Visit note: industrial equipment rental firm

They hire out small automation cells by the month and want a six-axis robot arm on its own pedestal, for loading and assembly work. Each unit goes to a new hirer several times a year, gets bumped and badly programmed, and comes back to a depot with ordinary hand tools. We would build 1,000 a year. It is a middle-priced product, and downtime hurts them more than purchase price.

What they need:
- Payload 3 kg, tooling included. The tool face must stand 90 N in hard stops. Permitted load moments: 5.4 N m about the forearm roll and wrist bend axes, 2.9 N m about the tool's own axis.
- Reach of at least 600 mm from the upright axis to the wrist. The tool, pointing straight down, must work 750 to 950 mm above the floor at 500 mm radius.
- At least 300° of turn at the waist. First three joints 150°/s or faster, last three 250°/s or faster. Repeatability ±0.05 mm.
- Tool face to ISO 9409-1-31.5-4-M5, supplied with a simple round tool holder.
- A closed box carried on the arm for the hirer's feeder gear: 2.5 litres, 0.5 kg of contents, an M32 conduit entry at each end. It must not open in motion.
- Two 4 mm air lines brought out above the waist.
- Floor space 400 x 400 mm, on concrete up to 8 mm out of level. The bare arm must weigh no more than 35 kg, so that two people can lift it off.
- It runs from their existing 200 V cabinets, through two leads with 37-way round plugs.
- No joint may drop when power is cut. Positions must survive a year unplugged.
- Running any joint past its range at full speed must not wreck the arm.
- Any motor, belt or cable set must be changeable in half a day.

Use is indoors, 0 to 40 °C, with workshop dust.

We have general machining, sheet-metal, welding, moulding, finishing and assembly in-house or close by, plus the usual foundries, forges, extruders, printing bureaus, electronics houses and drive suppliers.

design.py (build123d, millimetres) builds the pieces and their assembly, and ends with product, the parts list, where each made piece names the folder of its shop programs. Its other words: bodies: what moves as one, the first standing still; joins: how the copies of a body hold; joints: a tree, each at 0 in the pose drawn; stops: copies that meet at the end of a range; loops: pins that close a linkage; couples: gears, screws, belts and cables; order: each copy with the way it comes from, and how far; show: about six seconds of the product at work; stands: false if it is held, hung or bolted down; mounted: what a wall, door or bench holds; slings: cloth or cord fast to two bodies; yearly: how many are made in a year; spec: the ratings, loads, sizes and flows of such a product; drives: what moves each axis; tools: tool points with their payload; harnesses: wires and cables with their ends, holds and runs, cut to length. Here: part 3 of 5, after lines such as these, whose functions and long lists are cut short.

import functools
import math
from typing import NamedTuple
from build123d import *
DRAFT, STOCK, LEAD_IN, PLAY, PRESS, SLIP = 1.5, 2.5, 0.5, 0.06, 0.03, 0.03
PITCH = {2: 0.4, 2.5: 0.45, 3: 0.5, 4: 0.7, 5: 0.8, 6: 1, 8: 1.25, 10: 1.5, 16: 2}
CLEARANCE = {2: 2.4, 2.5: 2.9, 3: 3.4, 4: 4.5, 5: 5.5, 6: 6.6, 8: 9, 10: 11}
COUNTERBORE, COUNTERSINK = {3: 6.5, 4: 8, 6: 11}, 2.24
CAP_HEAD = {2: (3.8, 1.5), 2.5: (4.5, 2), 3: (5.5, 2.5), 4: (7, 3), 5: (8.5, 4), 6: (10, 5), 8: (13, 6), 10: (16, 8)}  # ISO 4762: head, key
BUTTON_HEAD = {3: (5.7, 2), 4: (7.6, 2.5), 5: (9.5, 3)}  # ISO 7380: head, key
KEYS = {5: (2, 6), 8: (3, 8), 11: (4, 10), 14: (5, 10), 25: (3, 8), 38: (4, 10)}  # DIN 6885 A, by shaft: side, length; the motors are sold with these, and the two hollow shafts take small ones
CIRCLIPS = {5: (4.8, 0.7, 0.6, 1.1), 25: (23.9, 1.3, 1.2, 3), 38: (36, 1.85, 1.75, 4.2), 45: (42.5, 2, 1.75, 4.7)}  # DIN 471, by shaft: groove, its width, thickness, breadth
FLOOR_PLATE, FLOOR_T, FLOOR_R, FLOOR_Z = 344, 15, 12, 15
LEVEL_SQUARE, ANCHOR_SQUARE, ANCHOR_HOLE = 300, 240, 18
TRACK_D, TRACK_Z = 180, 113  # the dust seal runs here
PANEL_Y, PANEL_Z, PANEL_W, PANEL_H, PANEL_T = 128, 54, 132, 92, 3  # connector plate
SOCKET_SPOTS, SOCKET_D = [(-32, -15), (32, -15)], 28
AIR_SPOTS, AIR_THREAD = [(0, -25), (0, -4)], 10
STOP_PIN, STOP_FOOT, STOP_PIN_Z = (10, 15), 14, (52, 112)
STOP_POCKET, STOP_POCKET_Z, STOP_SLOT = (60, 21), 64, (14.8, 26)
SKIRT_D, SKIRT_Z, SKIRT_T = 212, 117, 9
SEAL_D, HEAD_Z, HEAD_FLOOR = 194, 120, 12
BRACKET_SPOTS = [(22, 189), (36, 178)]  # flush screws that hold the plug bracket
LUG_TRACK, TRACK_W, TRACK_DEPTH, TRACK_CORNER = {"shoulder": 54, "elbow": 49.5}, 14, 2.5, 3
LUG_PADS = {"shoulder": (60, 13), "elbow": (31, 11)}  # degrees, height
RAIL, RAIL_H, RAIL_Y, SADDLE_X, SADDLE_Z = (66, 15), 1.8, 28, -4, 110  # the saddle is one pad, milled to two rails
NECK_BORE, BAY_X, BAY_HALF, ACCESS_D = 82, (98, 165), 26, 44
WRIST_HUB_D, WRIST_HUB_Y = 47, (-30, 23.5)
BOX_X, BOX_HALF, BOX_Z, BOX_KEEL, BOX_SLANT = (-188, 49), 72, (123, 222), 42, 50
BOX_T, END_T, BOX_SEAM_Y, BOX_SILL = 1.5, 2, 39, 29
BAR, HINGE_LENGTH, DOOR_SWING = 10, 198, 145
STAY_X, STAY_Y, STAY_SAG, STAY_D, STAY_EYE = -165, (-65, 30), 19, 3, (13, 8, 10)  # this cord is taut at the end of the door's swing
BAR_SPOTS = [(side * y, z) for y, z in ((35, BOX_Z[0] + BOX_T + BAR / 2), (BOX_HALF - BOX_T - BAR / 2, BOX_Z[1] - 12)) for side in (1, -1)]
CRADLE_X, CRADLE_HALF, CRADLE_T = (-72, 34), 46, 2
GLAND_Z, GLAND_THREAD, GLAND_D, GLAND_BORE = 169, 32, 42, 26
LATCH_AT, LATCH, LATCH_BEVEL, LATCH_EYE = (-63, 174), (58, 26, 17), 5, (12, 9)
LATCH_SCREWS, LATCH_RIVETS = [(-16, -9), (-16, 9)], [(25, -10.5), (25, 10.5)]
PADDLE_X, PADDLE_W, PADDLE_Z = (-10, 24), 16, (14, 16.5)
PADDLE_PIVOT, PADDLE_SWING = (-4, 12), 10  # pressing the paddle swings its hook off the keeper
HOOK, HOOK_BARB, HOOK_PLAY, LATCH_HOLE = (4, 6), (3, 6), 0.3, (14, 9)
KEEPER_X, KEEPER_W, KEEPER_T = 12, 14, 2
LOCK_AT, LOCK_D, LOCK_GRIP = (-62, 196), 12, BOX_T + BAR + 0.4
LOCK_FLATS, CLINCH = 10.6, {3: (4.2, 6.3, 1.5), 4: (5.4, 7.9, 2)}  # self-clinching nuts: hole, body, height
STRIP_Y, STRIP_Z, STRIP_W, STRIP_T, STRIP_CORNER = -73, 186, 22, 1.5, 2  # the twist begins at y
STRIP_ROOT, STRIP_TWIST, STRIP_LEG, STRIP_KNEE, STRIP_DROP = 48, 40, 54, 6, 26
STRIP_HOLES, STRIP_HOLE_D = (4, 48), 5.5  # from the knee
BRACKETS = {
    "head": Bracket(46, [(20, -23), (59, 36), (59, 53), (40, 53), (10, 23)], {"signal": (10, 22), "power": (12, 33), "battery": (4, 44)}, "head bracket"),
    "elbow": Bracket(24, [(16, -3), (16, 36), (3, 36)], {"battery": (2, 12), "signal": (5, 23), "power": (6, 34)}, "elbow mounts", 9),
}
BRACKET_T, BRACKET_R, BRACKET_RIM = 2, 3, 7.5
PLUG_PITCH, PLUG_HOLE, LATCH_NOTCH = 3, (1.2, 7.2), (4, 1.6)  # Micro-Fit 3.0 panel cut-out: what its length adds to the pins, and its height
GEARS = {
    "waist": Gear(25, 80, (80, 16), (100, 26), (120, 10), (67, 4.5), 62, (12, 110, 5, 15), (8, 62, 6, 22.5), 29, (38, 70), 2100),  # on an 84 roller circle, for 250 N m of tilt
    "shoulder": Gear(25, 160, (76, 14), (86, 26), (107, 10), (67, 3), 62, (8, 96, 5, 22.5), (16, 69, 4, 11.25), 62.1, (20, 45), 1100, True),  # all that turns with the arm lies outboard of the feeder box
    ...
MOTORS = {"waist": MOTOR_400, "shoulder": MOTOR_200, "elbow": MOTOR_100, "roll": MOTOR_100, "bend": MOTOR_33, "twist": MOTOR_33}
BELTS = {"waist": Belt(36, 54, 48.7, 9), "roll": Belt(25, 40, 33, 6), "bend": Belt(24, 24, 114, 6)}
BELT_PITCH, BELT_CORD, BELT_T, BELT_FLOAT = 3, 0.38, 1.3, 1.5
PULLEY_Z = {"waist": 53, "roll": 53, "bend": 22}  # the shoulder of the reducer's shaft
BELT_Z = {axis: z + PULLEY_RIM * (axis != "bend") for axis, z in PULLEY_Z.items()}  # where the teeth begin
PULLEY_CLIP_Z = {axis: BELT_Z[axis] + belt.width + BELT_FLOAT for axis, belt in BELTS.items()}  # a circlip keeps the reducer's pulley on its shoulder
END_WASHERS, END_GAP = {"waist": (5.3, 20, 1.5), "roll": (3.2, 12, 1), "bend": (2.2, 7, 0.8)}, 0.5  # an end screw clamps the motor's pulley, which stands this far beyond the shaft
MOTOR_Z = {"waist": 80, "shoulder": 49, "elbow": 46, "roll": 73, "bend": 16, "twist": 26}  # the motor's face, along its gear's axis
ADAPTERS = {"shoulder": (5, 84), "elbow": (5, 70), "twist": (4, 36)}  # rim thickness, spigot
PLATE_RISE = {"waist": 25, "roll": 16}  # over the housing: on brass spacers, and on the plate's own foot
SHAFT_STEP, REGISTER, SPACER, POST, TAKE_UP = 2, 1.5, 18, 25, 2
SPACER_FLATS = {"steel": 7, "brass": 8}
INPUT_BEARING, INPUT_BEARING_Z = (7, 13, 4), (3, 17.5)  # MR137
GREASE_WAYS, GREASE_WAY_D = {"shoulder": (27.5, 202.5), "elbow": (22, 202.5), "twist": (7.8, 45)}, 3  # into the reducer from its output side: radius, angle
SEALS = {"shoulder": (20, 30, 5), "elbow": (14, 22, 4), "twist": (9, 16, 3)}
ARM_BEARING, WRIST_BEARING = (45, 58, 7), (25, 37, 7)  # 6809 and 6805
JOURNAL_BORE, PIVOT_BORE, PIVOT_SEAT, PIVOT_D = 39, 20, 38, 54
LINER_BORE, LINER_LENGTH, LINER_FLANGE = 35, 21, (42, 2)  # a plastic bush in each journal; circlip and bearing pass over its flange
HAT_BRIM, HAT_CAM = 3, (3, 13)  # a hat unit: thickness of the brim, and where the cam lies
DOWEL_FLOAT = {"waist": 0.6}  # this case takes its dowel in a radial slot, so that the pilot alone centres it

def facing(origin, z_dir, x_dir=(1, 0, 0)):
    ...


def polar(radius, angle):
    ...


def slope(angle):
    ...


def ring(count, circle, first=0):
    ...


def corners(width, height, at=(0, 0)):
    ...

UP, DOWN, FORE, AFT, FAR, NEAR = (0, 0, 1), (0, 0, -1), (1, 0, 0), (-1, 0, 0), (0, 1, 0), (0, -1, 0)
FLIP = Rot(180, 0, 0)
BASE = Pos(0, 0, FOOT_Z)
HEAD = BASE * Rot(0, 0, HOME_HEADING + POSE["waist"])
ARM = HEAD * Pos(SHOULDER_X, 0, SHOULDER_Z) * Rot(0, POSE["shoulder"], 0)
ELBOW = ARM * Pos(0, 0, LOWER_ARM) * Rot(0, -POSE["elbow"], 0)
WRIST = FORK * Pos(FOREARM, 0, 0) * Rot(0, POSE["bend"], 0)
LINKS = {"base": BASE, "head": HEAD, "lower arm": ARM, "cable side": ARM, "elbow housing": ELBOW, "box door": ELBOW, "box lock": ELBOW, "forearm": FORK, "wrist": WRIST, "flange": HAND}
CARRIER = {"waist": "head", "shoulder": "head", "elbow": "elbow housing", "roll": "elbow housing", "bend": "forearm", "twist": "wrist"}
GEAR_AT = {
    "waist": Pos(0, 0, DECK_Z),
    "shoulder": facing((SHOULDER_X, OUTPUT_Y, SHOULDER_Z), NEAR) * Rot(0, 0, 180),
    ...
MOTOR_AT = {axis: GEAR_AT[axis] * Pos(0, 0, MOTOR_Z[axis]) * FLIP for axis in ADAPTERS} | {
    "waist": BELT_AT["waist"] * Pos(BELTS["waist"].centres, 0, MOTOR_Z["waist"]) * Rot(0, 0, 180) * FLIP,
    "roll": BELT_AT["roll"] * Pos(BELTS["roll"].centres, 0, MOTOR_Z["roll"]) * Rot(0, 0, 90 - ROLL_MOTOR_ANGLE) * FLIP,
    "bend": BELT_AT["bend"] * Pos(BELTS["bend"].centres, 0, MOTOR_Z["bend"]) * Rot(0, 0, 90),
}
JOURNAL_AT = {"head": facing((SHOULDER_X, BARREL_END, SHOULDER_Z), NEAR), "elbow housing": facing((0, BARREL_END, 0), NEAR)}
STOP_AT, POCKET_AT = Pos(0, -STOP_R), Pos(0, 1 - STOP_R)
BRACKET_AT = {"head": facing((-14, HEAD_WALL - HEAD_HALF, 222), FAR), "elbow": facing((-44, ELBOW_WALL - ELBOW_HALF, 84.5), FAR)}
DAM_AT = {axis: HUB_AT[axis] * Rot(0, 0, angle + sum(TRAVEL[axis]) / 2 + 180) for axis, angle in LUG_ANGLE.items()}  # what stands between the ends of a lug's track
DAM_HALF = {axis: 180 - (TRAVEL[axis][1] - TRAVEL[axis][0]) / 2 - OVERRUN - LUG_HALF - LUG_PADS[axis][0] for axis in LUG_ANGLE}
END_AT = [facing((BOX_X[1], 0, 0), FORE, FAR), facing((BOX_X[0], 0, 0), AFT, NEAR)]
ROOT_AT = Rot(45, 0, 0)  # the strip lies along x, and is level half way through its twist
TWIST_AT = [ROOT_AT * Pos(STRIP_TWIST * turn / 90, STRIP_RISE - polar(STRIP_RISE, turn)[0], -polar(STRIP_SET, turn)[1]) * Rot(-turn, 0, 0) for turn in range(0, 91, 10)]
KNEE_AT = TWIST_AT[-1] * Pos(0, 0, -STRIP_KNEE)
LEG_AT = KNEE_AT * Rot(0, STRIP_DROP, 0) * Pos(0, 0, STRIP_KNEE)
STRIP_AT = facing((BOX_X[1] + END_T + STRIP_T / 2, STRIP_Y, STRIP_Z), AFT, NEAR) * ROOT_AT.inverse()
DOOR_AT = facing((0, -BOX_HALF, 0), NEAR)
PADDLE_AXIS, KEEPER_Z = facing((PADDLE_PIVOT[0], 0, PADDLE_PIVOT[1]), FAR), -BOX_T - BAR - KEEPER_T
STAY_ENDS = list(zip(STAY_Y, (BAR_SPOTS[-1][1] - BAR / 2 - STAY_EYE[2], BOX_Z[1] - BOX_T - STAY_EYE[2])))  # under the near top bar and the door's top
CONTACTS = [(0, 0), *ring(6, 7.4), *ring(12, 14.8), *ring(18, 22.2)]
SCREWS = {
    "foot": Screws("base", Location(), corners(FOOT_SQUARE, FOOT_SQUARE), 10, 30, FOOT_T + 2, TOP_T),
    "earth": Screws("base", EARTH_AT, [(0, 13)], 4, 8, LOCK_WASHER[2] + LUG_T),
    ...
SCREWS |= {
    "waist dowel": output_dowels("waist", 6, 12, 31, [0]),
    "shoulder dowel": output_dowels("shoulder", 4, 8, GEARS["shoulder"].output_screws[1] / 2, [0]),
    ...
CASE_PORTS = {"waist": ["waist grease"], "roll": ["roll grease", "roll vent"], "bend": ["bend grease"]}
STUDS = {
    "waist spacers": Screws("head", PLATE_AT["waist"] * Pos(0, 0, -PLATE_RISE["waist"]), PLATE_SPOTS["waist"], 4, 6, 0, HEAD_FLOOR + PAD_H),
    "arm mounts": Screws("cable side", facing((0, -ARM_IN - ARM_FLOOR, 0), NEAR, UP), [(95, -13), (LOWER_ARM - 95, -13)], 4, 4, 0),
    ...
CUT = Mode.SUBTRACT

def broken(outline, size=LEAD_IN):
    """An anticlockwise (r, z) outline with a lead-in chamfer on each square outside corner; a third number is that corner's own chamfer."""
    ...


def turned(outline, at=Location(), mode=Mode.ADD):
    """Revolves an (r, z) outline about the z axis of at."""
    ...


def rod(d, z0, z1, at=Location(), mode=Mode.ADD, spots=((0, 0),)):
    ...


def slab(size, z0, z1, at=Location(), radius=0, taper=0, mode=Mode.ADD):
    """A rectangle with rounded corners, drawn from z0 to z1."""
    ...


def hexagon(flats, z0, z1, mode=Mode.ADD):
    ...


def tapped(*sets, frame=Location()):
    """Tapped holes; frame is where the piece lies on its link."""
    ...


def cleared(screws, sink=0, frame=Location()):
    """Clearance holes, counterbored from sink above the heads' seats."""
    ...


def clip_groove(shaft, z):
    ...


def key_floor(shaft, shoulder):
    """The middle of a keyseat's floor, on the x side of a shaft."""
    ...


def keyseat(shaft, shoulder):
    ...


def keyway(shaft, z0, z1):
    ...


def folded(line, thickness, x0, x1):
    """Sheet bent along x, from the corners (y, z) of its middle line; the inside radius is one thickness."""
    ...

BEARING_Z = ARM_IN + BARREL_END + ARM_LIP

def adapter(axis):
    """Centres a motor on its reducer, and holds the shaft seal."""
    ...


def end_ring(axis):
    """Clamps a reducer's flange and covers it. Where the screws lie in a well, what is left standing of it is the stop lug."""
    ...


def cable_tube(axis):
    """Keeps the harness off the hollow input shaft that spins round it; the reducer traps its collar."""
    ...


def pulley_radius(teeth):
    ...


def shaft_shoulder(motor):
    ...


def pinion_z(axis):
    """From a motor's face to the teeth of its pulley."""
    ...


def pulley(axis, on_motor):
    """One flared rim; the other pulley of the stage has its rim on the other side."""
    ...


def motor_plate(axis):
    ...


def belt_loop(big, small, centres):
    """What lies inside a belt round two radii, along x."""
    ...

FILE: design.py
# Plug brackets

def bracket_leg(name):
    bracket, root = BRACKETS[name], 1.5 * BRACKET_T
    screws = SCREWS[bracket.screws]
    with BuildSketch() as leg:
        Polygon((root, bracket.width / 2), (root, bracket.mitre - bracket.width / 2), *bracket.leg, align=None)
        fillet(leg.vertices().filter_by(lambda v: v.X > root + 1), BRACKET_R)
        with Locations(*(tuple((BRACKET_AT[name].inverse() * screws.at * Pos(*spot)).position)[:2] for spot in screws.spots)):
            Circle((CLINCH[screws.d][0] if name == "head" else CLEARANCE[screws.d]) / 2, mode=CUT)
    return leg.sketch


def bracket_upright(name):
    """Here x is the height over the wall."""
    bracket = BRACKETS[name]
    with BuildSketch() as upright:
        with Locations((2 * BRACKET_T, 0)):
            Rectangle(max(height for _, height in bracket.plugs.values()) + BRACKET_RIM - 2 * BRACKET_T, bracket.width, align=(Align.MIN, Align.CENTER))
        if bracket.mitre:
            chamfer(upright.vertices().group_by(Axis.X)[0].sort_by(Axis.Y)[0], bracket.mitre)
        fillet(upright.vertices().group_by(Axis.X)[-1], BRACKET_R)
        for pins, height in bracket.plugs.values():
            with Locations((height, 0)):
                Rectangle(PLUG_HOLE[1], pins * PLUG_PITCH + PLUG_HOLE[0], mode=CUT)
                Rectangle(PLUG_HOLE[1] / 2 + LATCH_NOTCH[1], LATCH_NOTCH[0], align=(Align.MIN, Align.CENTER), mode=CUT)
    return upright.sketch


def plug_bracket(name):
    t, mitre = BRACKET_T, BRACKETS[name].mitre
    with BuildPart() as bracket:
        extrude(bracket_leg(name), t)
        with BuildSketch(Plane.XY.offset(2 * t)):
            with Locations((0, mitre / 2)):
                Rectangle(t, BRACKETS[name].width - mitre)
        revolve(axis=Axis((1.5 * t, 0, 2 * t), NEAR), revolution_arc=90)
        extrude(Plane((t / 2, 0, 0), UP, AFT) * bracket_upright(name), t)
    return bracket.part


# Feeder box

def box_corners(inset):
    """Keel, bilge and top corner (y, z) of the box's far half, set in from its outside."""
    bilge = BOX_Z[0] + (BOX_HALF - BOX_KEEL) * slope(BOX_SLANT)
    return [(BOX_KEEL - inset * slope(BOX_SLANT / 2), BOX_Z[0] + inset), (BOX_HALF - inset, bilge + inset * slope(45 - BOX_SLANT / 2)), (BOX_HALF - inset, BOX_Z[1] - inset)]


def on_slant(inset, run):
    (y, z), (dy, dz) = box_corners(inset)[0], polar(run, BOX_SLANT)
    return y + dy, z + dz


def near(*points):
    return [(-y, z) for y, z in points]


def shell_line():
    keel, bilge, top = box_corners(BOX_T / 2)
    return [*near(on_slant(BOX_T / 2, BOX_SILL), keel), keel, bilge, top, (BOX_SEAM_Y + 1.5, top[1])]


def door_line():
    _, bilge, top = box_corners(BOX_T / 2)
    return [(BOX_SEAM_Y - 1.5, top[1]), *near(top, bilge, on_slant(BOX_T / 2, BOX_SILL + 5))]


def cradle_line():
    y, z = box_corners(-CRADLE_T / 2)[0]
    half = [(CRADLE_HALF, SADDLE_Z + CRADLE_T / 2), (CRADLE_HALF, z + (CRADLE_HALF - y) * slope(BOX_SLANT)), on_slant(-CRADLE_T / 2, BOX_SILL - 1)]
    return [*near(*half[::-1]), *half]


def make_box_shell():
    with BuildPart() as shell:
        folded(shell_line(), BOX_T, *BOX_X)
        for name in ("far wing", "near wing"):
            rod(CLINCH[4][0], -1, BOX_T + 1, SCREWS[name].at, CUT, SCREWS[name].spots)
    return shell.part


def make_box_door():
    with BuildPart() as door:
        folded(door_line(), BOX_T, BOX_X[0] + 1, BOX_X[1] - 1)
        slab(LATCH_HOLE, -BOX_T, 0, DOOR_AT * Pos(*LATCH_AT) * Pos(PADDLE_X[0] + HOOK[0] / 2, 0), 1, mode=CUT)
        with BuildSketch(Plane(DOOR_AT * Pos(*LOCK_AT))):
            Circle(LOCK_D / 2 + 0.15)
            Rectangle(2 * LOCK_D, LOCK_FLATS + 0.3, mode=Mode.INTERSECT)
        extrude(amount=-BOX_T, mode=CUT)
        rod(CLINCH[3][0], 0, BOX_T, SCREWS["latch"].at, CUT, SCREWS["latch"].spots)
    return door.part


def make_box_cradle():
    with BuildPart() as cradle:
        folded(cradle_line(), CRADLE_T, *CRADLE_X)
        for name in ("cradle", "far wing", "near wing"):
            cleared(SCREWS[name])
    return cradle.part


def box_end(front):
    half = box_corners(0)
    with BuildPart() as end:
        with BuildSketch() as plan:
            Polygon(*half, *near(*half[::-1]), align=None)
            fillet(plan.vertices(), 2 * BOX_T)
        extrude(amount=END_T)
        rod(GLAND_THREAD + 0.5, 0, END_T, Pos(0, GLAND_Z), CUT)
        cleared(SCREWS["front end"], frame=END_AT[0])
        if front:
            rod(CLINCH[4][0], 0, END_T, mode=CUT, spots=SCREWS["strip"].spots)
    return end.part


BAR_ENDS = [SCREWS["front end"]._replace(at=at, spots=[(0, 0)]) for at in (FLIP, Pos(0, 0, BOX_X[1] - BOX_X[0]))]


def make_box_bar():
    with BuildPart() as bar:
        slab((BAR, BAR), 0, BOX_X[1] - BOX_X[0])
        tapped(*BAR_ENDS)
    return bar.part


def make_latch_keeper():
    """Hangs from the bar behind the door, and reaches back under the lock to the latch's hook."""
    edge, top, half = PADDLE_X[0] + HOOK[0] + HOOK_PLAY, BAR_SPOTS[-1][1] + BAR / 4 - LATCH_AT[1], KEEPER_W / 2
    with BuildPart() as keeper:
        with BuildSketch() as plan:
            Polygon((edge, -half), (KEEPER_X + KEEPER_W, -half), (KEEPER_X + KEEPER_W, top), (KEEPER_X, top), (KEEPER_X, half), (edge, half), align=None)
            fillet(plan.vertices(), KEEPER_T)
        extrude(amount=KEEPER_T)
    return keeper.part


def strip_form(margin=0, t=STRIP_T):
    """Root, quarter twist, knee and drooping leg."""
    width = STRIP_W + 2 * margin
    with BuildSketch(Plane.YZ) as section:
        Rectangle(width, t)
    with BuildPart() as form:
        slab((STRIP_ROOT + margin, width), -t / 2, t / 2, ROOT_AT * Pos(-(STRIP_ROOT + margin) / 2, 0))
        loft([at * section.sketch for at in TWIST_AT])
        revolve(TWIST_AT[-1] * section.sketch, KNEE_AT.y_axis, STRIP_DROP)
        slab((STRIP_LEG + margin, width), -t / 2, t / 2, LEG_AT * Pos((STRIP_LEG + margin) / 2, 0))
        ends = form.edges().filter_by(lambda e: abs(e.length - t) < 0.01).sort_by(Axis.X)
        fillet([*ends[:2], *ends[-2:]], STRIP_CORNER)
    return form.part


def make_strip():
    form = strip_form()
    with BuildPart() as strip:
        add(form)
        rod(STRIP_HOLE_D, -STRIP_T, STRIP_T, LEG_AT, CUT, [(x, 0) for x in STRIP_HOLES])
        cleared(SCREWS["strip"], frame=STRIP_AT)
    return strip.part


# The pieces of these families

def make_waist_motor_plate():
    return motor_plate("waist")


def make_waist_gear_pulley():
    return pulley("waist", False)


def make_waist_motor_pulley():
    return pulley("waist", True)


def make_shoulder_adapter():
    return adapter("shoulder")


def make_shoulder_ring():
    return end_ring("shoulder")

def make_elbow_adapter():
    return adapter("elbow")


def make_elbow_ring():
    return end_ring("elbow")


def make_roll_gear_pulley():
    return pulley("roll", False)


def make_roll_motor_pulley():
    return pulley("roll", True)


def make_bend_motor_plate():
    return motor_plate("bend")


def make_bend_pulley():
    return pulley("bend", False)


def make_bend_motor_pulley():
    return pulley("bend", True)


def make_twist_adapter():
    return adapter("twist")


def make_twist_ring():
    return end_ring("twist")


def make_waist_tube():
    return cable_tube("waist")


def make_roll_tube():
    return cable_tube("roll")


def make_head_bracket():
    return plug_bracket("head")


def make_elbow_bracket():
    return plug_bracket("elbow")


def make_box_front():
    return box_end(True)


def make_box_back():
    return box_end(False)


# Bought drives

def race(gear, play):
    """The vee of a crossed-roller bearing, from its output side."""
    r, width = gear.output[0] / 2 + play, gear.output[1]
    middle, vee = width / 2 + 1, width / (7 if gear.hat else 4)
    return [(r, middle - vee), (r + vee, middle), (r, middle + vee)]


def case_ports(axis):
    return [(SCREWS[name], GEAR_AT[axis].inverse() * SCREWS[name].at * Pos(*spot)) for name in CASE_PORTS.get(axis, ()) for spot in SCREWS[name].spots]


def make_circular_spline(axis):
    gear = GEARS[axis]
    (count, circle, d, first), r, top = gear.flange_screws, gear.output[0] / 2 + 0.04, gear.seat + gear.pilot[1]
    hub = INPUT_BEARING[1] / 2 if axis == "bend" else (gear.shaft[0] + SHAFT_STEP) / 2 + 0.04 if axis in BELTS else gear.spline / 2 - 1
    dowel = SCREWS[f"{axis} case dowel"]
    with BuildPart() as housing:
        turned(broken([(r, 2), (gear.body[0] / 2 - 0.03, 2), (gear.body[0] / 2 - 0.03, gear.body[1]), (gear.flange[0] / 2, gear.body[1]), (gear.flange[0] / 2, gear.seat),
                       (gear.pilot[0] / 2 - 0.03, gear.seat), (gear.pilot[0] / 2 - 0.03, top), (hub, top), (hub, gear.seat + 0.5), (gear.spline / 2 + 0.05, gear.seat + 0.5),
                       (gear.spline / 2 + 0.05, gear.body[1]), (r, gear.body[1]), *race(gear, 0.04)[::-1]], 0.3))
        rod(CLEARANCE[d], gear.body[1], gear.seat, mode=CUT, spots=ring(count, circle, first))
        with BuildSketch(Plane(GEAR_AT[axis].inverse() * dowel.at)):
            with Locations(*dowel.spots):
                SlotCenterToCenter(DOWEL_FLOAT[axis], dowel.d + 0.02) if axis in DOWEL_FLOAT else Circle(dowel.d / 2 + 0.01)
        extrude(amount=SCREWS[f"{axis} flange"].grip, mode=CUT)
        for plugs, at in case_ports(axis):
            rod(plugs.d, -plugs.through, 1, at, CUT)
    return housing.part


def make_flexspline(axis):
    gear = GEARS[axis]
    (count, circle, d, first), (outside, width), cup = gear.output_screws, gear.output, gear.spline / 2
    dowels = SCREWS[f"{axis} dowel"]
    with BuildPart() as output:
        turned(broken([(gear.bore / 2, 0), (outside / 2 - 0.03, 0), *race(gear, -0.03), (outside / 2 - 0.03, width), (cup, width), (cup, gear.seat), (cup - 1, gear.seat),
                       (cup - 1, width), (gear.bore / 2, width)], 0.3))
        rod(d, 0, width - 1, mode=CUT, spots=ring(count, circle, first))
        rod(dowels.d + 0.02, 0, dowels.grip + 1, mode=CUT, spots=dowels.spots)
        if axis in GREASE_WAYS:
            rod(GREASE_WAY_D, -width, 0, FLIP, CUT, [polar(*GREASE_WAYS[axis])])
        if axis == "bend":
            rod(INPUT_BEARING[1], INPUT_BEARING_Z[0], width, mode=CUT)
    return output.part


def make_hat_flexspline(axis):
    """The case of a hat unit: outer race, flange, and the toothed sleeve on its brim."""
    gear, dowel = GEARS[axis], SCREWS[f"{axis} case dowel"]
    (count, circle, d, first), r, top = gear.flange_screws, gear.output[0] / 2 + 0.04, gear.seat + gear.pilot[1]
    body, pilot, sleeve, brim = gear.body[0] / 2 - 0.03, gear.pilot[0] / 2 - 0.03, gear.spline / 2, gear.seat - HAT_BRIM
    with BuildPart() as case:
        turned(broken([(r, 2), (body, 2), (body, gear.body[1]), (gear.flange[0] / 2, gear.body[1]), (gear.flange[0] / 2, gear.seat), (pilot, gear.seat), (pilot, top),
                       (sleeve - 1, top), (sleeve - 1, 2), (sleeve, 2), (sleeve, brim), (r, brim), *race(gear, 0.04)[::-1]], 0.3))
        rod(CLEARANCE[d], gear.body[1], gear.seat, mode=CUT, spots=ring(count, circle, first))
        rod(dowel.d + 0.02, 0, SCREWS[f"{axis} flange"].grip, GEAR_AT[axis].inverse() * dowel.at, CUT, dowel.spots)
    return case.part


def make_hat_circular_spline(axis):
    gear, dowels = GEARS[axis], SCREWS[f"{axis} dowel"]
    (count, circle, d, first), (outside, width) = gear.output_screws, gear.output
    with BuildPart() as output:
        turned(broken([(gear.bore / 2, 0), (outside / 2 - 0.03, 0), *race(gear, -0.03), (outside / 2 - 0.03, width), (gear.bore / 2, width)], 0.3))
        rod(d, 0, width - 1, mode=CUT, spots=ring(count, circle, first))
        rod(dowels.d + 0.02, 0, dowels.grip + 1, mode=CUT, spots=dowels.spots)
    return output.part


def make_wave_generator(axis):
    gear, motor = GEARS[axis], MOTORS[axis]
    (d, end), cam, tip = gear.shaft, gear.spline / 2 - 1.04, MOTOR_Z[axis] - motor.shaft[1]
    with BuildPart() as generator:
        rod(2 * cam, *(HAT_CAM if gear.hat else (gear.body[1] + 1, gear.seat)))
        rod(d - 0.03, HAT_CAM[0] if gear.hat else gear.body[1] if axis in BELTS else tip - 2, end)
        if axis in BELTS:
            rod(d + SHAFT_STEP, INPUT_BEARING_Z[0] if axis == "bend" else gear.body[1], PULLEY_Z[axis])
            keyseat(d, PULLEY_Z[axis])
            clip_groove(d, PULLEY_CLIP_Z[axis])
            if gear.bore < d:
                rod(gear.bore, 0, end, mode=CUT)
        else:
            rod(motor.shaft[0] + 0.04, tip, end, mode=CUT)
            keyway(motor.shaft[0], tip, end)
            cleared(SCREWS[f"{axis} shaft"], frame=GEAR_AT[axis])
            rod(CAP_HEAD[motor.end_screw][0] + 1, 0, tip - 2, mode=CUT)
    return generator.part


def motor_stages(motor):
    """Where stator, brake and encoder end."""
    return -round(0.55 * motor.length), -round(0.8 * motor.length), -motor.length


def motor_sockets(motor):
    """The mouths of the power and encoder sockets, z outward and x along the pins."""
    if motor.side < 40:
        return [facing((x, 0, -motor.length), DOWN, FAR) for x in (-4.5, 5.5)]
    stator, brake, end = motor_stages(motor)
    return [facing((motor.side / 2 + 5, 0, (stator + brake) / 2), FORE, FAR), facing((motor.side / 2 + 1, 0, (brake + end) / 2), FORE, FAR)]


SOCKET_ROOMS = (((10.3, 7.3), -6), ((11.7, 4.6), -3))  # Micro-Fit 2x3 and JST GH 8


def motor_frame(motor, z0, z1):
    slab((motor.side, motor.side), z0, z1)
    with BuildSketch(Plane.XY.offset(z0)) as reliefs:
        with PolarLocations(motor.circle / 2 + 10, 4, 45):
            SlotCenterToCenter(20, CAP_HEAD[motor.screw][0] + 1)
    extrude(reliefs.sketch, z1 - z0, mode=CUT)
    rod(1.25 * motor.side, z0, z1, mode=Mode.INTERSECT)


def make_stator(motor):
    end = motor_stages(motor)[0]
    with BuildPart() as stator:
        motor_frame(motor, end, -motor.flange)
        slab((motor.side, motor.side), -motor.flange, 0, radius=motor.side / 10)
        turned(broken([(0, 0), (motor.pilot[0] / 2 - 0.03, 0, 0), (motor.pilot[0] / 2 - 0.03, motor.pilot[1] - 0.2), (0, motor.pilot[1] - 0.2)], 0.3))
        rod(CLEARANCE[motor.screw], -motor.flange, 0, mode=CUT, spots=ring(4, motor.circle, 45))
        rod(motor.shaft[0] + PLAY, end, 5, mode=CUT)
        rod(motor.shaft[0] + SHAFT_STEP + PLAY, -motor.flange - 2, 5, mode=CUT)
        rod(motor.side / 2 + 1, end + 4.9, -motor.flange - 1.9, mode=CUT)
    return stator.part


def make_brake(motor):
    start, end, _ = motor_stages(motor)
    with BuildPart() as brake:
        motor_frame(motor, end, start)
        rod(motor.shaft[0] + 1, end, start, mode=CUT)
        rod(0.6 * motor.side + 1, start - 6.1, start - 2.9, mode=CUT)
        if motor.side >= 40:
            slab((13, 10), -6, 0, motor_sockets(motor)[0])
            slab(*SOCKET_ROOMS[0], 0, motor_sockets(motor)[0], mode=CUT)
    return brake.part


def make_encoder(motor):
    _, start, end = motor_stages(motor)
    power, signal = motor_sockets(motor)
    with BuildPart() as encoder:
        turned(broken([(0, end), (0.45 * motor.side, end), (0.45 * motor.side, start, 0), (0, start)], motor.side / 25))
        rod(motor.side / 2 + 2, start - 6, start, mode=CUT)
        if motor.side >= 40:
            slab((14, 7), -6, 0, signal)
        else:
            slab(*SOCKET_ROOMS[0], 0, power, mode=CUT)
        slab(*SOCKET_ROOMS[1], 0, signal, mode=CUT)
    return encoder.part


def make_rotor(motor):
    """Shaft with magnets, brake disc and code disc."""
    (d, tip), (stator, brake, _) = motor.shaft, motor_stages(motor)
    with BuildPart() as rotor:
        turned(broken([(0, brake - 5), (d / 2 - 0.015, brake - 5), (d / 2 - 0.015, tip), (0, tip)], 0.3))
        rod(motor.side / 2, stator + 5, -motor.flange - 2)
        rod(0.6 * motor.side, stator - 6, stator - 3)
        rod(motor.side / 2, brake - 4, brake - 3)
        rod(d + SHAFT_STEP, -motor.flange - 2, shaft_shoulder(motor))
        keyseat(d, shaft_shoulder(motor))
        rod(motor.end_screw, tip - 2.5 * motor.end_screw, tip, mode=CUT)
    return rotor.part


def make_belt(axis):
    belt = BELTS[axis]
    big, small = pulley_radius(belt.gear_teeth), pulley_radius(belt.motor_teeth)
    with BuildPart() as loop:
        with BuildSketch(Plane.XY.offset(BELT_FLOAT / 2)):
            for extra, mode in ((BELT_T, Mode.ADD), (0, CUT)):
                add(belt_loop(big + extra, small + extra, belt.centres), mode=mode)
        extrude(amount=belt.width)
    return loop.part


# Standard parts

@functools.cache
def make_screw(kind, d, length):
    if kind == "ISO2338":
        return make_ring(0, d, length, d / 10)
    if kind in ("ISO4026", "ISO10642"):
        return flush_screw(d, length, kind == "ISO10642")
    head, key = (CAP_HEAD if kind == "ISO4762" else BUTTON_HEAD)[d]
    high = d if kind == "ISO4762" else 0.55 * d
    with BuildPart() as screw:
        if kind == "ISO4762":
            turned(broken([(0, 0), (head / 2, 0, 0), (head / 2, high), (0, high)], d / 10))
        else:
            with BuildSketch(Plane.XZ):
                with BuildLine():
                    Polyline((0.62 * key, high), (0, high), (0, 0), (head / 2, 0), (head / 2, 0.15 * high))
                    RadiusArc((0.62 * key, high), (head / 2, 0.15 * high), 0.6 * head)
                make_face()
            revolve(axis=Axis.Z)
        turned(broken([(0, -length), (d / 2, -length), (d / 2, 0, 0), (0, 0)], min(0.12 * d, 0.6)))
        hexagon(key, 0.45 * high, high, CUT)
    return screw.part


def flush_screw(d, length, countersunk):
    with BuildPart() as screw:
        turned(broken([(0, -length), (d / 2, -length), (d / 2, 0, 0), (0, 0)], d / 10))
        if countersunk:
            turned([(0, -COUNTERSINK * d / 2), (COUNTERSINK * d / 2, 0), (0, 0)])
        hexagon(BUTTON_HEAD[d][1] if countersunk else d / 2, -0.45 * d, 0, CUT)
    return screw.part


def make_key(side, length):
    with BuildPart() as key:
        with BuildSketch():
            SlotOverall(length, side)
        extrude(amount=side)
    return key.part


def hex_head(flats, z0, z1):
    hexagon(flats, z0, z1)
    turned([(0, z0), (0.48 * flats, z0), (0.6 * flats, z0 + 0.09 * flats), (0.6 * flats, z1 - 0.09 * flats), (0.48 * flats, z1), (0, z1)], mode=Mode.INTERSECT)


def make_bolt(d, flats, high, length):
    with BuildPart() as bolt:
        hex_head(flats, 0, high)
        turned(broken([(0, -length), (d / 2, -length), (d / 2, 0, 0), (0, 0)], 0.6))
    return bolt.part


def make_nut(d, flats, high):
    with BuildPart() as nut:
        hex_head(flats, 0, high)
        rod(d, 0, high, mode=CUT)
    return nut.part


def make_ring(bore, outside, high, edge=0):
    """A washer, sleeve, pin or rod."""
    with BuildPart() as piece:
        turned(broken([(bore / 2, 0), (outside / 2, 0), (outside / 2, high), (bore / 2, high)], edge))
    return piece.part


def make_arm_bearing(outer):
    bore, outside, width = ARM_BEARING
    r = (bore + outside) / 4 + 0.04 * outer
    track = [(r, 0), (r, width / 2 - 1.5), (r + 1.2, width / 2), (r, width / 2 + 1.5), (r, width)]
    with BuildPart() as piece:
        turned(broken([(outside / 2, 0), (outside / 2, width), *track[::-1]] if outer else [(bore / 2, width), (bore / 2, 0), *track], 0.3))
    return piece.part


def make_bearing_ring(size, outer):
    bore, outside, width = size
    split_d = round(bore + 0.32 * (outside - bore), 1)
    return make_ring(split_d + 0.08, outside, width, 0.3) if outer else make_ring(bore, split_d, width, 0.3)


def make_lip_seal(bore, outside, width):
    r0, r1 = bore / 2, outside / 2 + 0.1
    with BuildPart() as seal:
        turned([(r0 + 0.6, 0), (r1, 0), (r1, width), (r1 - 1, width), (r1 - 1, 1), (r0 + 1.4, 1), (r0 + 1, width - 0.3), (r0 - 0.1, width - 0.6)])
    return seal.part


def make_circlip(shaft):
    root, _, thickness, breadth = CIRCLIPS[shaft]
    with BuildPart() as clip:
        with BuildSketch():
            with Locations((-0.15 * breadth, 0)):
                Circle(root / 2 + 0.85 * breadth)
            Circle(root / 2, mode=CUT)
            Rectangle(root, 0.85 * breadth, align=(Align.MIN, Align.CENTER), mode=CUT)
        extrude(amount=thickness)
    return clip.part


def make_journal_liner():
    (flange, thick), bore, outside = LINER_FLANGE, LINER_BORE / 2, (JOURNAL_BORE + 2 * PRESS) / 2
    with BuildPart() as liner:
        with BuildSketch(Plane.XZ) as section:
            Polygon((bore, thick - LINER_LENGTH), (outside, thick - LINER_LENGTH), (outside, 0), (flange / 2, 0), (flange / 2, thick), (bore, thick), align=None)
            fillet(section.vertices().filter_by(lambda v: v.X < bore + 1 or v.Y > 1), 1.5)
        revolve(axis=Axis.Z)
    return liner.part


def make_spacer(length, flats=SPACER_FLATS["steel"]):
    with BuildPart() as spacer:
        hexagon(flats, 0, length)
        rod(4, length - 8, length, mode=CUT)
        rod(4, -6, 0)
    return spacer.part


def make_tie_mount(stud):
    with BuildPart() as mount:
        slab((13, 8), 0, 10, radius=1.5)
        slab((6, 8), 6.5, 8.5, mode=CUT)
        if stud:
            rod(4, -4, 0)
        else:
            rod(4, 0, 6.5, mode=CUT)
    return mount.part


def make_clinch_nut(d):
    shank, body, high = CLINCH[d]
    with BuildPart() as nut:
        turned([(d / 2, -0.9), (shank / 2, -0.9), (shank / 2, 0), (body / 2, 0), (body / 2, high), (d / 2, high)])
    return nut.part


def make_blanking_plug():
    r = ACCESS_D / 2
    with BuildPart() as plug:
        turned(broken([(0, -1), (r - 2.5, -1), (r - 2.5, -11), (r - 0.5, -11), (r + 1.2, -8.1), (r + 0.5, -8.1), (r + 0.5, 0), (r + 3, 0), (r + 3, 2), (0, 2)]))
    return plug.part


def make_receptacle(key_angle):
    with BuildPart() as socket:
        slab((40, 40), 0, 3, radius=4)
        rod(SOCKET_D, -12, 0)
        rod(SOCKET_D + 4, 3, 20)
        rod(SOCKET_D, 8, 20, mode=CUT)
        rod(1.5, 8, 15, spots=CONTACTS)
        for angle in (0, key_angle):
            slab((3, 2), 8, 19, Rot(0, 0, angle) * Pos(SOCKET_D / 2, 0))
        rod(CLEARANCE[3], 0, 3, mode=CUT, spots=corners(31, 31))
    return socket.part


def make_air_fitting(nipple):
    with BuildPart() as fitting:
        hex_head(17, 0, 6)
        turned([(0, -14), (4, -14), (4, -7), (AIR_THREAD / 2, -7), (AIR_THREAD / 2, 5), (6.5, 5), (6.5, 11), (5.5, 12), (0, 12)])
        if nipple:
            turned([(0, 12), (4, 12), (4, 16), (2.2, 17), (2.2, 20), (3, 21), (2, 24), (0, 24)])
        else:
            rod(6, 4, 12, mode=CUT)
        rod(2.5, -14, 24, mode=CUT)
    return fitting.part


def make_gland():
    with BuildPart() as gland:
        bore, neck, body = GLAND_BORE / 2, GLAND_THREAD / 2, GLAND_D / 2
        turned([(bore, -12), (neck, -12), (neck, 0), (body, 0), (body, 4), (body - 2, 4), (body - 2, 6), (body, 6), (body, 17), (body - 2.5, 18.5), (neck, 24), (neck - 1, 25), (bore, 25)])
        with PolarLocations(body, 8, 22.5):
            with Locations((0, 0, 12.5)):
                Box(2.6, 18, 13, mode=CUT)
    return gland.part


def make_latch_case():
    (length, width, high), (x0, x1), (pivot_x, pivot_z) = LATCH, PADDLE_X, PADDLE_PIVOT
    floor = pivot_z + Vector(x1 - pivot_x, 0, PADDLE_Z[0] - pivot_z).rotate(Axis.Y, PADDLE_SWING).Z
    with BuildPart() as case:
        with BuildSketch() as plan:
            Rectangle(length, width)
            chamfer(plan.vertices().group_by(Axis.X)[0], LATCH_BEVEL)
            fillet(plan.vertices(), 2)
        extrude(amount=high)
        fillet(case.faces().sort_by(Axis.Z)[-1].edges(), 1)
        with BuildSketch(Plane.XY.offset(high - 6)):
            with Locations((-length / 2, 0)):
                SlotOverall(2 * LATCH_EYE[0], LATCH_EYE[1])
            with Locations((LATCH_EYE[1] / 2 - LATCH_EYE[0] - length / 2, 0)):
                Circle(2, mode=CUT)
        extrude(amount=2)
        rod(2.5, high - 1, high + 0.5, spots=LATCH_RIVETS)
        slab((x1 - x0 + 0.8, PADDLE_W + 0.4), floor, high, Pos((x0 + x1) / 2, 0), mode=CUT)
        slab((2 * HOOK[0], HOOK[1] + 0.4), 0, PADDLE_Z[0], Pos(x0, 0), mode=CUT)
        rod(3 + PLAY, -PADDLE_W / 2 - 3, PADDLE_W / 2 + 3, PADDLE_AXIS, CUT)
        for x, y in LATCH_SCREWS:
            slab((COUNTERBORE[3], 10), SCREWS["latch"].grip - BOX_T, high, Pos(x, y + math.copysign(1.75, y)), 3, mode=CUT)
        cleared(SCREWS["latch"], frame=DOOR_AT * Pos(*LATCH_AT))
    return case.part


def make_latch_paddle():
    """A spring in the case keeps it out; the hook's ramp rides over the keeper as the door shuts."""
    (x0, x1), (reach, ramp), face = PADDLE_X, HOOK_BARB, KEEPER_Z - HOOK_PLAY
    edge = x0 + HOOK[0]
    with BuildPart() as paddle:
        slab((x1 - x0, PADDLE_W), *PADDLE_Z, Pos((x0 + x1) / 2, 0), 1)
        rod(5, -PADDLE_W / 2, PADDLE_W / 2, PADDLE_AXIS)
        rod(3, -PADDLE_W / 2 - 2.8, PADDLE_W / 2 + 2.8, PADDLE_AXIS)
        with BuildSketch(Plane.XZ):
            Polygon((x0, PADDLE_Z[0]), (x0, face - ramp - 1), (edge, face - ramp - 1), (edge + reach, face - 1), (edge + reach, face), (edge, face), (edge, PADDLE_Z[0]), align=None)
        extrude(amount=HOOK[1] / 2, both=True)
    return paddle.part


def make_lock_body():
    with BuildPart() as body:
        turned([(3.04, 0.05 - LOCK_GRIP), (LOCK_D / 2, 0.05 - LOCK_GRIP), (LOCK_D / 2, -5), (LOCK_D / 2 + 0.8, -BOX_T), (LOCK_D / 2, -BOX_T), (LOCK_D / 2, 0), (8.8, 0), (8.8, 7), (7.5, 9), (3.04, 9)])
        for side in (1, -1):
            slab((2 * LOCK_D, 4), -LOCK_GRIP, 0, Pos(0, side * (LOCK_FLATS / 2 + 2)), mode=CUT)
    return body.part


def make_lock_knob():
    with BuildPart() as knob:
        turned([(0, -LOCK_GRIP), (3, -LOCK_GRIP), (3, 9.05), (6, 9.05), (6, 16), (5, 17), (0, 17)])
        slab((4.2, 4.2), -LOCK_GRIP - 1.8, -LOCK_GRIP)
        slab((1.5, 7), 14, 17, mode=CUT)
        rod(3, -LOCK_GRIP - 2, 8 - LOCK_GRIP, mode=CUT)
    return knob.part


def make_lock_cam():
    with BuildPart() as cam:
        slab((10, 19), -LOCK_GRIP - 2, -LOCK_GRIP, Pos(0, 4.5), 3)
        slab((4.24, 4.24), -LOCK_GRIP - 2, -LOCK_GRIP, mode=CUT)
    return cam.part


def make_hinge_leaf(side):
    step = HINGE_LENGTH / 9
    with BuildPart() as leaf:
        slab((8, 1), -HINGE_LENGTH / 2, HINGE_LENGTH / 2, Pos(side * 6.6, BOX_T + 0.5))
        for k in range(side > 0, 9, 2):
            z0, z1 = -HINGE_LENGTH / 2 + k * step + 0.05, -HINGE_LENGTH / 2 + (k + 1) * step - 0.05
            slab((3, 1), z0, z1, Pos(side * 1.5, BOX_T + 0.5))
            rod(4.4, z0, z1)
        rod(2.08 if side > 0 else 2, 1 - HINGE_LENGTH / 2, HINGE_LENGTH / 2 - 1, mode=CUT if side > 0 else Mode.ADD)
    return leaf.part


def make_stay_eye():
    with BuildPart() as eye:
        slab(STAY_EYE[:2], 0, STAY_EYE[2])
        slab((STAY_EYE[0] - 2 * BOX_T, STAY_EYE[1]), BOX_T, STAY_EYE[2], mode=CUT)
        rod(STAY_D + 2, 0, BOX_T, mode=CUT)
    return eye.part


def make_door_stay():
    """Hangs slack while the door is shut, with a stopper knot in each eye."""
    with BuildPart() as stay:
        with BuildLine(Plane.YZ) as bight:
            (y0, z0), (y1, z1) = ((y, z + BOX_T + 2) for y, z in STAY_ENDS)
            FilletPolyline((y0, z0), (y0, z0 - STAY_SAG), (y1, z1 - STAY_SAG), (y1, z1), radius=10)
        with BuildSketch(Plane((0, y0, z0))):
            Circle(STAY_D / 2)
        sweep(path=bight.line)
        with Locations((0, y0, z0), (0, y1, z1)):
            Sphere(STAY_D + 0.2)
    return stay.part


# Where the pieces of the drives stand

GEAR = {axis: LINKS[CARRIER[axis]] * at for axis, at in GEAR_AT.items()}
OUTPUT = {axis: LINKS[SCREWS[f"{axis} output"].link] * SCREWS[f"{axis} output"].at * FLIP for axis in GEARS}
MOTOR = {axis: LINKS[CARRIER[axis]] * MOTOR_AT[axis] for axis in GEARS}
GEAR_PULLEY = {axis: GEAR[axis] * Pos(0, 0, BELT_Z[axis]) * (Pos(0, 0, belt.width + BELT_FLOAT) * FLIP if axis == "bend" else Location()) for axis, belt in BELTS.items()}
MOTOR_PULLEY = {axis: MOTOR[axis] * Pos(0, 0, pinion_z(axis)) for axis in BELTS}
KEYED = {  # by body: the key and its place
    **{f"{axis} rotor": (KEYS[motor.shaft[0]], MOTOR[axis] * key_floor(motor.shaft[0], shaft_shoulder(motor))) for axis, motor in MOTORS.items()},
    **{f"{axis} input": (KEYS[GEARS[axis].shaft[0]], GEAR[axis] * key_floor(GEARS[axis].shaft[0], PULLEY_Z[axis])) for axis in BELTS},
}
INPUT_BEARINGS = [GEAR["bend"] * Pos(0, 0, z) for z in INPUT_BEARING_Z]
PADS = {axis: [ARM * DAM_AT[axis] * Pos(0, 0, -TRACK_DEPTH) * Rot(0, 0, side * (DAM_HALF[axis] + angle / 2)) for side in (1, -1)] for axis, (angle, _) in LUG_PADS.items()}
BUFFERS = [BASE * POCKET_AT * Pos(side * (STOP_POCKET[0] + STOP_PIN[0]) / 4, 0, STOP_POCKET_Z) for side in (1, -1)]
JOURNALS = [LINKS[link] * at for link, at in JOURNAL_AT.items()]
ARM_BEARINGS = [at * Pos(0, 0, BEARING_Z) for at in JOURNALS]
WRIST_BEARING_AT = WRIST * facing((0, WRIST_HUB_Y[0], 0), FAR)
CLINCH_NUTS = [ELBOW * SCREWS[name].at * Pos(*spot) * FLIP for name in ("far wing", "near wing", "strip") for spot in SCREWS[name].spots]
CLINCH_NUTS += [HEAD * SCREWS["head bracket"].at * Pos(*spot, -BRACKET_T) * FLIP for spot in BRACKET_SPOTS]
PULLEY_CLIPS = {axis: GEAR[axis] * Pos(0, 0, z) * Rot(0, 0, 180) for axis, z in PULLEY_CLIP_Z.items()}
GLANDS = [ELBOW * at * Pos(0, GLAND_Z, END_T) for at in END_AT]
LOCK, PRESS_LATCH = (ELBOW * DOOR_AT * Pos(*spot) for spot in (LOCK_AT, LATCH_AT))


def places(*sets):
    """Where the heads of these screws, or the feet of these studs, bear."""
    return [LINKS[screws.link] * screws.at * Pos(x, y, screws.grip) for screws in sets for x, y in screws.spots]


def screws_of(size):
    return [at * Pos(0, 0, -screws.length * (screws.kind == "ISO2338")) * make_screw(screws.kind, screws.d, screws.length)
            for screws in SCREWS.values() if screws.size == size for at in places(screws)]


def on_motors(motor, maker):
    piece = maker(motor)
    return [MOTOR[axis] * piece for axis in MOTORS if MOTORS[axis] is motor]


def copies(piece, spots):
    return [at * piece for at in spots]


def keys_of(side):
    return [at * make_key(*size) for size, at in KEYED.values() if size[0] == side]


def seats(*names):
    return places(*(SCREWS[name]._replace(grip=0) for name in names))


POST_TIP = seats("waist post")[0] * Pos(0, 0, -POST)
TIE_MOUNTS = [at * FLIP for at in (*seats("head mount", "elbow mounts", "wrist mount"), POST_TIP)]
STUD_MOUNTS = places(STUDS["arm mounts"], STUDS["cheek mount"], *(STUDS[name]._replace(grip=SPACER) for name in ("base post", "bay post")))
END_WASHER_AT = {axis: places(SCREWS[f"{axis} shaft"]._replace(grip=END_GAP))[0] for axis in BELTS}
LOCK_WASHERS = seats("earth", "arm earth") + places(SCREWS["panel"]._replace(grip=PANEL_T))


# Parts list

CREAM, CAST, ALLOY, STEEL, STAINLESS, TOUGH = "#ddd0a0 paint", "aluminium A356", "aluminium 6061-T6", "mild steel S235", "stainless steel 304", "alloy steel 42CrMo4"
MADE = {
    (STEEL, "zinc steel"): ["Packing plate", "Waist motor plate", "Bend motor plate", "Box cradle", "Head bracket", "Elbow bracket"],
    (STEEL, CREAM): ["Column", "Top plate", "Connector plate", "Head cover", "Skirt ring"],
    (CAST, CREAM): ["Base", "Head", "Driven side", "Driven cover", "Cable side", "Cable cover", "Elbow housing", "Elbow cover", "Fork", "Forearm cover", "Wrist body", "Wrist cap"],
    ("steel C45", CREAM): ["Journal", "Shoulder ring", "Elbow ring"],
    ("steel C45", "blackened steel"): ["Wrist pivot", "Shoulder adapter", "Elbow adapter"],
    ("steel C45", "#b8301c paint"): ["Tool flange"],
    (TOUGH, "blackened steel"): ["Stop pin", "Stop dog"],  # from quenched and tempered stock
    (ALLOY, CREAM): ["Twist ring", "Wrist nose"],
    (ALLOY, "aluminium"): ["Twist adapter", "Roll motor plate", "Wrist sleeve", "Waist gear pulley", "Waist motor pulley", "Roll gear pulley", "Roll motor pulley", "Bend pulley", "Bend motor pulley"],
    (ALLOY, "#1c1a19 anodised"): ["Tool body", "Tool cap"],
    (STAINLESS, "stainless steel"): ["Box shell", "Box door", "Box front", "Box back", "Box bar", "Latch keeper", "Tool jaw"],
    ("acetal (POM)", "white plastic"): ["Waist tube", "Roll tube"],
    ("phosphor bronze", "bronze"): ["Strip"],
}


def thread(d, z0, z1, spot=(0, 0), male=False, pitch=None):
    return {"male": male, "d": d, "pitch": pitch or PITCH[d], "from": [*spot, z0], "to": [*spot, z1]}


def bought(name, grams, finish="steel", material="steel", threads=()):
    return {"bought": name, "grams": round(grams, 1), "finish": finish, "material": material} | ({"threads": list(threads)} if threads else {})


def screw_name(screws):
    kind = {"ISO4762": "Cap screw", "ISO7380": "Button screw", "ISO10642": "Flush screw", "ISO4026": "Grease plug", "ISO2338": "Dowel"}[screws.kind]
    return f"{kind} {screws.size.split()[1]}"


def screw_copies(name):
    """The names of the copies in one set of screws."""
    screws, earlier = SCREWS[name], list(SCREWS.values())[:list(SCREWS).index(name)]
    first = sum(len(other.spots) for other in earlier if other.size == screws.size)
    return numbered(screw_name(screws), first + 1, first + len(screws.spots))


def numbered(name, first, last):
    return [f"{name}-{k}" for k in range(first, last + 1)]


def of(axis, *pieces):
    return [f"{axis.capitalize()} {piece}-1" for piece in pieces]


def motor_copies(axis, *pieces):
    number = [other for other in MOTORS if MOTORS[other] is MOTORS[axis]].index(axis) + 1
    return [f"{piece} {MOTORS[axis].watts} W-{number}" for piece in pieces or ("Stator", "Rotor", "Brake", "Encoder")]


def pulley_copies(axis):
    """On the reducer, then on the motor."""
    return of(axis, "pulley" if axis == "bend" else "gear pulley", "motor pulley")


def key_name(side, length):
    return f"Key {side}x{side}x{length}"


def key_copy(body):
    size = KEYED[body][0]
    return f"{key_name(*size)}-{[other for other in KEYED if KEYED[other][0] == size].index(body) + 1}"


def reducer_copies(axis):
    bearings = numbered("Input bearing inner", 1, 2) + numbered("Input bearing outer", 1, 2)
    return of(axis, "circular spline", "flexspline", "wave generator") + bearings * (axis == "bend")


def point(at, x=0, y=0, z=0):
    return [round(v, 4) for v in (at * Pos(x, y, z)).position]


def circlip_piece(shaft):
    _, _, thickness, breadth = CIRCLIPS[shaft]
    return bought(f"circlip DIN 471 {shaft}", shaft * thickness * breadth / 49, "blackened steel", "spring steel") | {"flexible": True}


def drive_pieces():
    pieces = {}
    for axis, gear in GEARS.items():
        case, output, wave = (0.62, 0.14, 0.24) if gear.hat else (0.6, 0.27, 0.13)  # shares of its mass
        kind = "hat" if gear.hat else "cup" if axis in ADAPTERS else "input shaft" if axis == "bend" else "hollow shaft"
        unit, (count, circle, d, first) = f"strain wave reducer size {gear.size}, {gear.ratio}:1, {kind} unit with crossed-roller bearing", gear.output_screws
        ports = [thread(plugs.d, 0, 0) | {"from": point(at), "to": point(at, z=-plugs.through)} for plugs, at in case_ports(axis)]
        pieces[f"{axis.capitalize()} {gear.members[0]}"] = bought(unit, case * gear.grams, threads=ports)
        pieces[f"{axis.capitalize()} {gear.members[1]}"] = bought(unit, output * gear.grams, threads=[thread(d, 0, gear.output[1] - 1, spot) for spot in ring(count, circle, first)])
        pieces[f"{axis.capitalize()} wave generator"] = bought(unit, wave * gear.grams)
        if axis == "bend":
            pieces |= {f"Input bearing {part}": bought(unit, 1) for part in ("inner", "outer")}
    for motor in MOTORS.values():
        unit = f"AC servo motor 200 V {motor.watts} W, {motor.side} square, with 24 V holding brake and absolute encoder"
        end = [thread(motor.end_screw, motor.shaft[1], motor.shaft[1] - 2.5 * motor.end_screw)]
        pieces[f"Stator {motor.watts} W"] = bought(unit, 0.5 * motor.grams, "black paint")
        pieces[f"Rotor {motor.watts} W"] = bought(unit, 0.18 * motor.grams, threads=end)
        pieces[f"Brake {motor.watts} W"] = bought(unit, 0.25 * motor.grams, "dark grey paint")
        pieces[f"Encoder {motor.watts} W"] = bought(unit, 0.07 * motor.grams, "#a02020 plastic", "PBT-GF30")
    for axis, belt in BELTS.items():
        spread = (belt.gear_teeth - belt.motor_teeth) * BELT_PITCH / math.pi
        length = 2 * belt.centres + (belt.gear_teeth + belt.motor_teeth) * BELT_PITCH / 2 + spread ** 2 / (4 * belt.centres)
        pieces[f"{axis.capitalize()} belt"] = bought(f"toothed belt HTD {length:.0f}-3M-{belt.width}", length * belt.width / 400, "black rubber", "rubber CR")
        pieces[f"{axis.capitalize()} circlip"] = circlip_piece(GEARS[axis].shaft[0])
        bore, outside, thickness = END_WASHERS[axis]
        pieces[f"{axis.capitalize()} end washer"] = bought(f"wide washer {bore}x{outside}x{thickness}", (outside ** 2 - bore ** 2) * thickness / 160, "zinc steel")
    for axis, size in (SEALS | {"waist": (TRACK_D, SEAL_D, HEAD_Z - SKIRT_Z)}).items():
        pieces[f"{axis.capitalize()} seal"] = bought("rotary lip seal {}x{}x{} NBR".format(*size) + ", made to order" * (axis == "waist"), size[1] / 12, "black rubber", "rubber NBR")
    return pieces


def spacer_piece(length, material="steel", finish="zinc steel"):
    flats = SPACER_FLATS[material]
    return bought(f"{material} hexagon spacer M4x{length} male-female, {flats} across flats", length * flats ** 2 / 155, finish, material, [thread(4, 0, -6, male=True), thread(4, length, length - 8)])


AIR_PORT = [thread(AIR_THREAD, 0, -7, male=True, pitch=1)]
PIECES = {
    **{name: {"folder": name.lower().replace(" ", "_"), "material": material, "finish": finish} for (material, finish), names in MADE.items() for name in names},
    "Floor plate": {"folder": "floor_plate", "material": STEEL, "finish": CREAM, "threads": [thread(16, FLOOR_T, 0, spot) for spot in corners(LEVEL_SQUARE, LEVEL_SQUARE)]},
    "Battery board": {"folder": "battery_board", "material": "FR4", "finish": "green plastic"},

    **drive_pieces(),
    **{screw_name(screws): {"bought": screws.size, "finish": {"ISO2338": "steel", "ISO10642": CREAM}.get(screws.kind, "zinc steel")} for screws in SCREWS.values()},
    screw_name(SCREWS["pivot"]): {"bought": SCREWS["pivot"].size, "finish": "zinc steel"},
    **{key_name(side, length): bought(f"parallel key DIN 6885 A {side}x{side}x{length}", side * side * length / 140) for side, length in KEYS.values()},
    "Levelling bolt": {"bought": "ISO4017 M16x45"},
    "Lock nut": {"bought": "ISO4032 M16"},
    "Anchor": bought("wedge anchor M10, its part above the floor", 33, "zinc steel", threads=[thread(10, 54, 20, male=True)]),
    "Anchor washer": bought("washer ISO 7094 M10", 19, "zinc steel"),
    "Anchor nut": {"bought": "ISO4032 M10"},
    "Foot washer": bought("washer for socket screws M10, 10.5x18x2", 3, "zinc steel"),
    "Slot washer": {"bought": "ISO7089 M4"},
    "Earth lock washer": bought("serrated lock washer DIN 6798 A 4.3", 0.2, "zinc steel", "spring steel"),
    "Foot dowel": {"bought": "ISO2338 6x16"},
    "Flange pin": {"bought": "ISO2338 5x10"},
    "Tool pin": {"bought": "ISO2338 5x18"},
    "Stop buffer": bought("urethane buffer block 95 Shore A, 25x15x34", 15, "black rubber", "TPU"),
    "Shoulder pad": bought("urethane bar 95 Shore A, 10x13, 51 long", 7.8, "black rubber", "TPU"),
    "Elbow pad": bought("urethane bar 95 Shore A, 12.5x11, 23 long", 3.7, "black rubber", "TPU"),
    "Standoff": {"bought": "STANDOFF M3x8"},
    "Clinch nut": {"bought": "CLINCH M4", "finish": "steel", "material": "hardened stainless steel A286"},  # the kind for stainless sheet
    "Door nut": {"bought": "CLINCH M3", "finish": "steel", "material": "hardened stainless steel A286"},
    "Power receptacle": bought("circular flange receptacle, 37 solder cups, 250 V 7 A, keying A", 60, "aluminium", "aluminium"),
    "Signal receptacle": bought("circular flange receptacle, 37 solder cups, 250 V 7 A, keying B", 60, "aluminium", "aluminium"),
    "Bulkhead nut": bought("bulkhead lock nut M10x1", 2, "brass", "brass", [thread(AIR_THREAD, 0, 3.5, pitch=1)]),
    "Air fitting": bought("push-in bulkhead air fitting M10x1 for 4 mm hose", 18, CREAM, "brass", AIR_PORT),
    "Air nipple": bought("bulkhead air coupling nipple M10x1 for 4 mm hose", 21, "brass", "brass", AIR_PORT),
    "Arm bearing inner": bought("ball bearing 6809-2RS 45x58x7", 15),
    "Arm bearing outer": bought("ball bearing 6809-2RS 45x58x7", 25),
    "Wrist bearing inner": {"bought": "BEARING 6805"},
    "Wrist bearing outer": {"bought": "BEARING 6805"},
    "Circlip": circlip_piece(ARM_BEARING[0]),
    "Journal liner": bought(f"flanged nylon cable bush {LINER_BORE}x{JOURNAL_BORE}x{LINER_LENGTH}", 6.5, "white plastic", "PA6"),
    "Blanking plug": bought("rubber blind grommet 44 for a 7 mm wall", 9, "black rubber", "rubber NBR"),
    "Spacer": spacer_piece(SPACER),
    "Motor spacer": spacer_piece(PLATE_RISE["waist"], "brass", "brass"),  # brass leads the waist motor's heat into the head
    "Tie post": spacer_piece(POST),
    "Tie mount": bought("saddle cable tie mount with M4 insert", 1.6, "black plastic", "PA6", [thread(4, 0, 6.5)]),
    "Stud mount": bought("saddle cable tie mount with M4x4 stud", 1.6, "black plastic", "PA6", [thread(4, 0, -4, male=True)]),
    "Gland": bought("conduit gland M32x1.5", 25, "#55585a plastic", "PA6", [thread(GLAND_THREAD, 0, -12, male=True, pitch=1.5)]),
    "Gland nut": bought("gland lock nut M32x1.5", 5, "#55585a plastic", "PA6", [thread(GLAND_THREAD, 0, 9, pitch=1.5)]),
    "Fixed leaf": bought("stainless piano hinge 25x198", 28, "stainless steel", STAINLESS),
    "Door leaf": bought("stainless piano hinge 25x198", 24, "stainless steel", STAINLESS),
    "Door stay": bought("braided polyester cord 3 mm", 1, "black plastic", "polyester cord"),
    "Stay eye": bought("stainless weld-on cord saddle 13x8x10", 2.5, "stainless steel", STAINLESS),
    "Latch case": bought("spring-loaded press latch 58x26", 22, "black plastic", "PA6"),
    "Latch paddle": bought("spring-loaded press latch 58x26", 4, "black plastic", "PA6"),
    "Lock body": bought("snap-in quarter-turn cam lock with detent", 4, "black plastic", "PA6"),
    "Lock knob": bought("snap-in quarter-turn cam lock with detent", 2, "black plastic", "PA6", [thread(3, -LOCK_GRIP - 1.8, 8 - LOCK_GRIP)]),
    "Lock cam": bought("cam for quarter-turn lock, 14 mm", 2.6, "zinc steel"),
}

# What moves as one

OUTPUT_ON = {"waist": "base", "shoulder": "lower arm", "elbow": "lower arm", "roll": "forearm", "bend": "wrist", "twist": "flange"}
DOWELLED = {"Base-1": ["waist"], "Head-1": ["waist case", "shoulder case"], "Driven side-1": ["shoulder", "elbow"], "Elbow housing-1": ["elbow case", "roll case"],
            "Fork-1": ["roll", "bend case"], "Wrist body-1": ["bend"], "Wrist nose-1": ["twist case"], "Tool flange-1": ["twist"]}
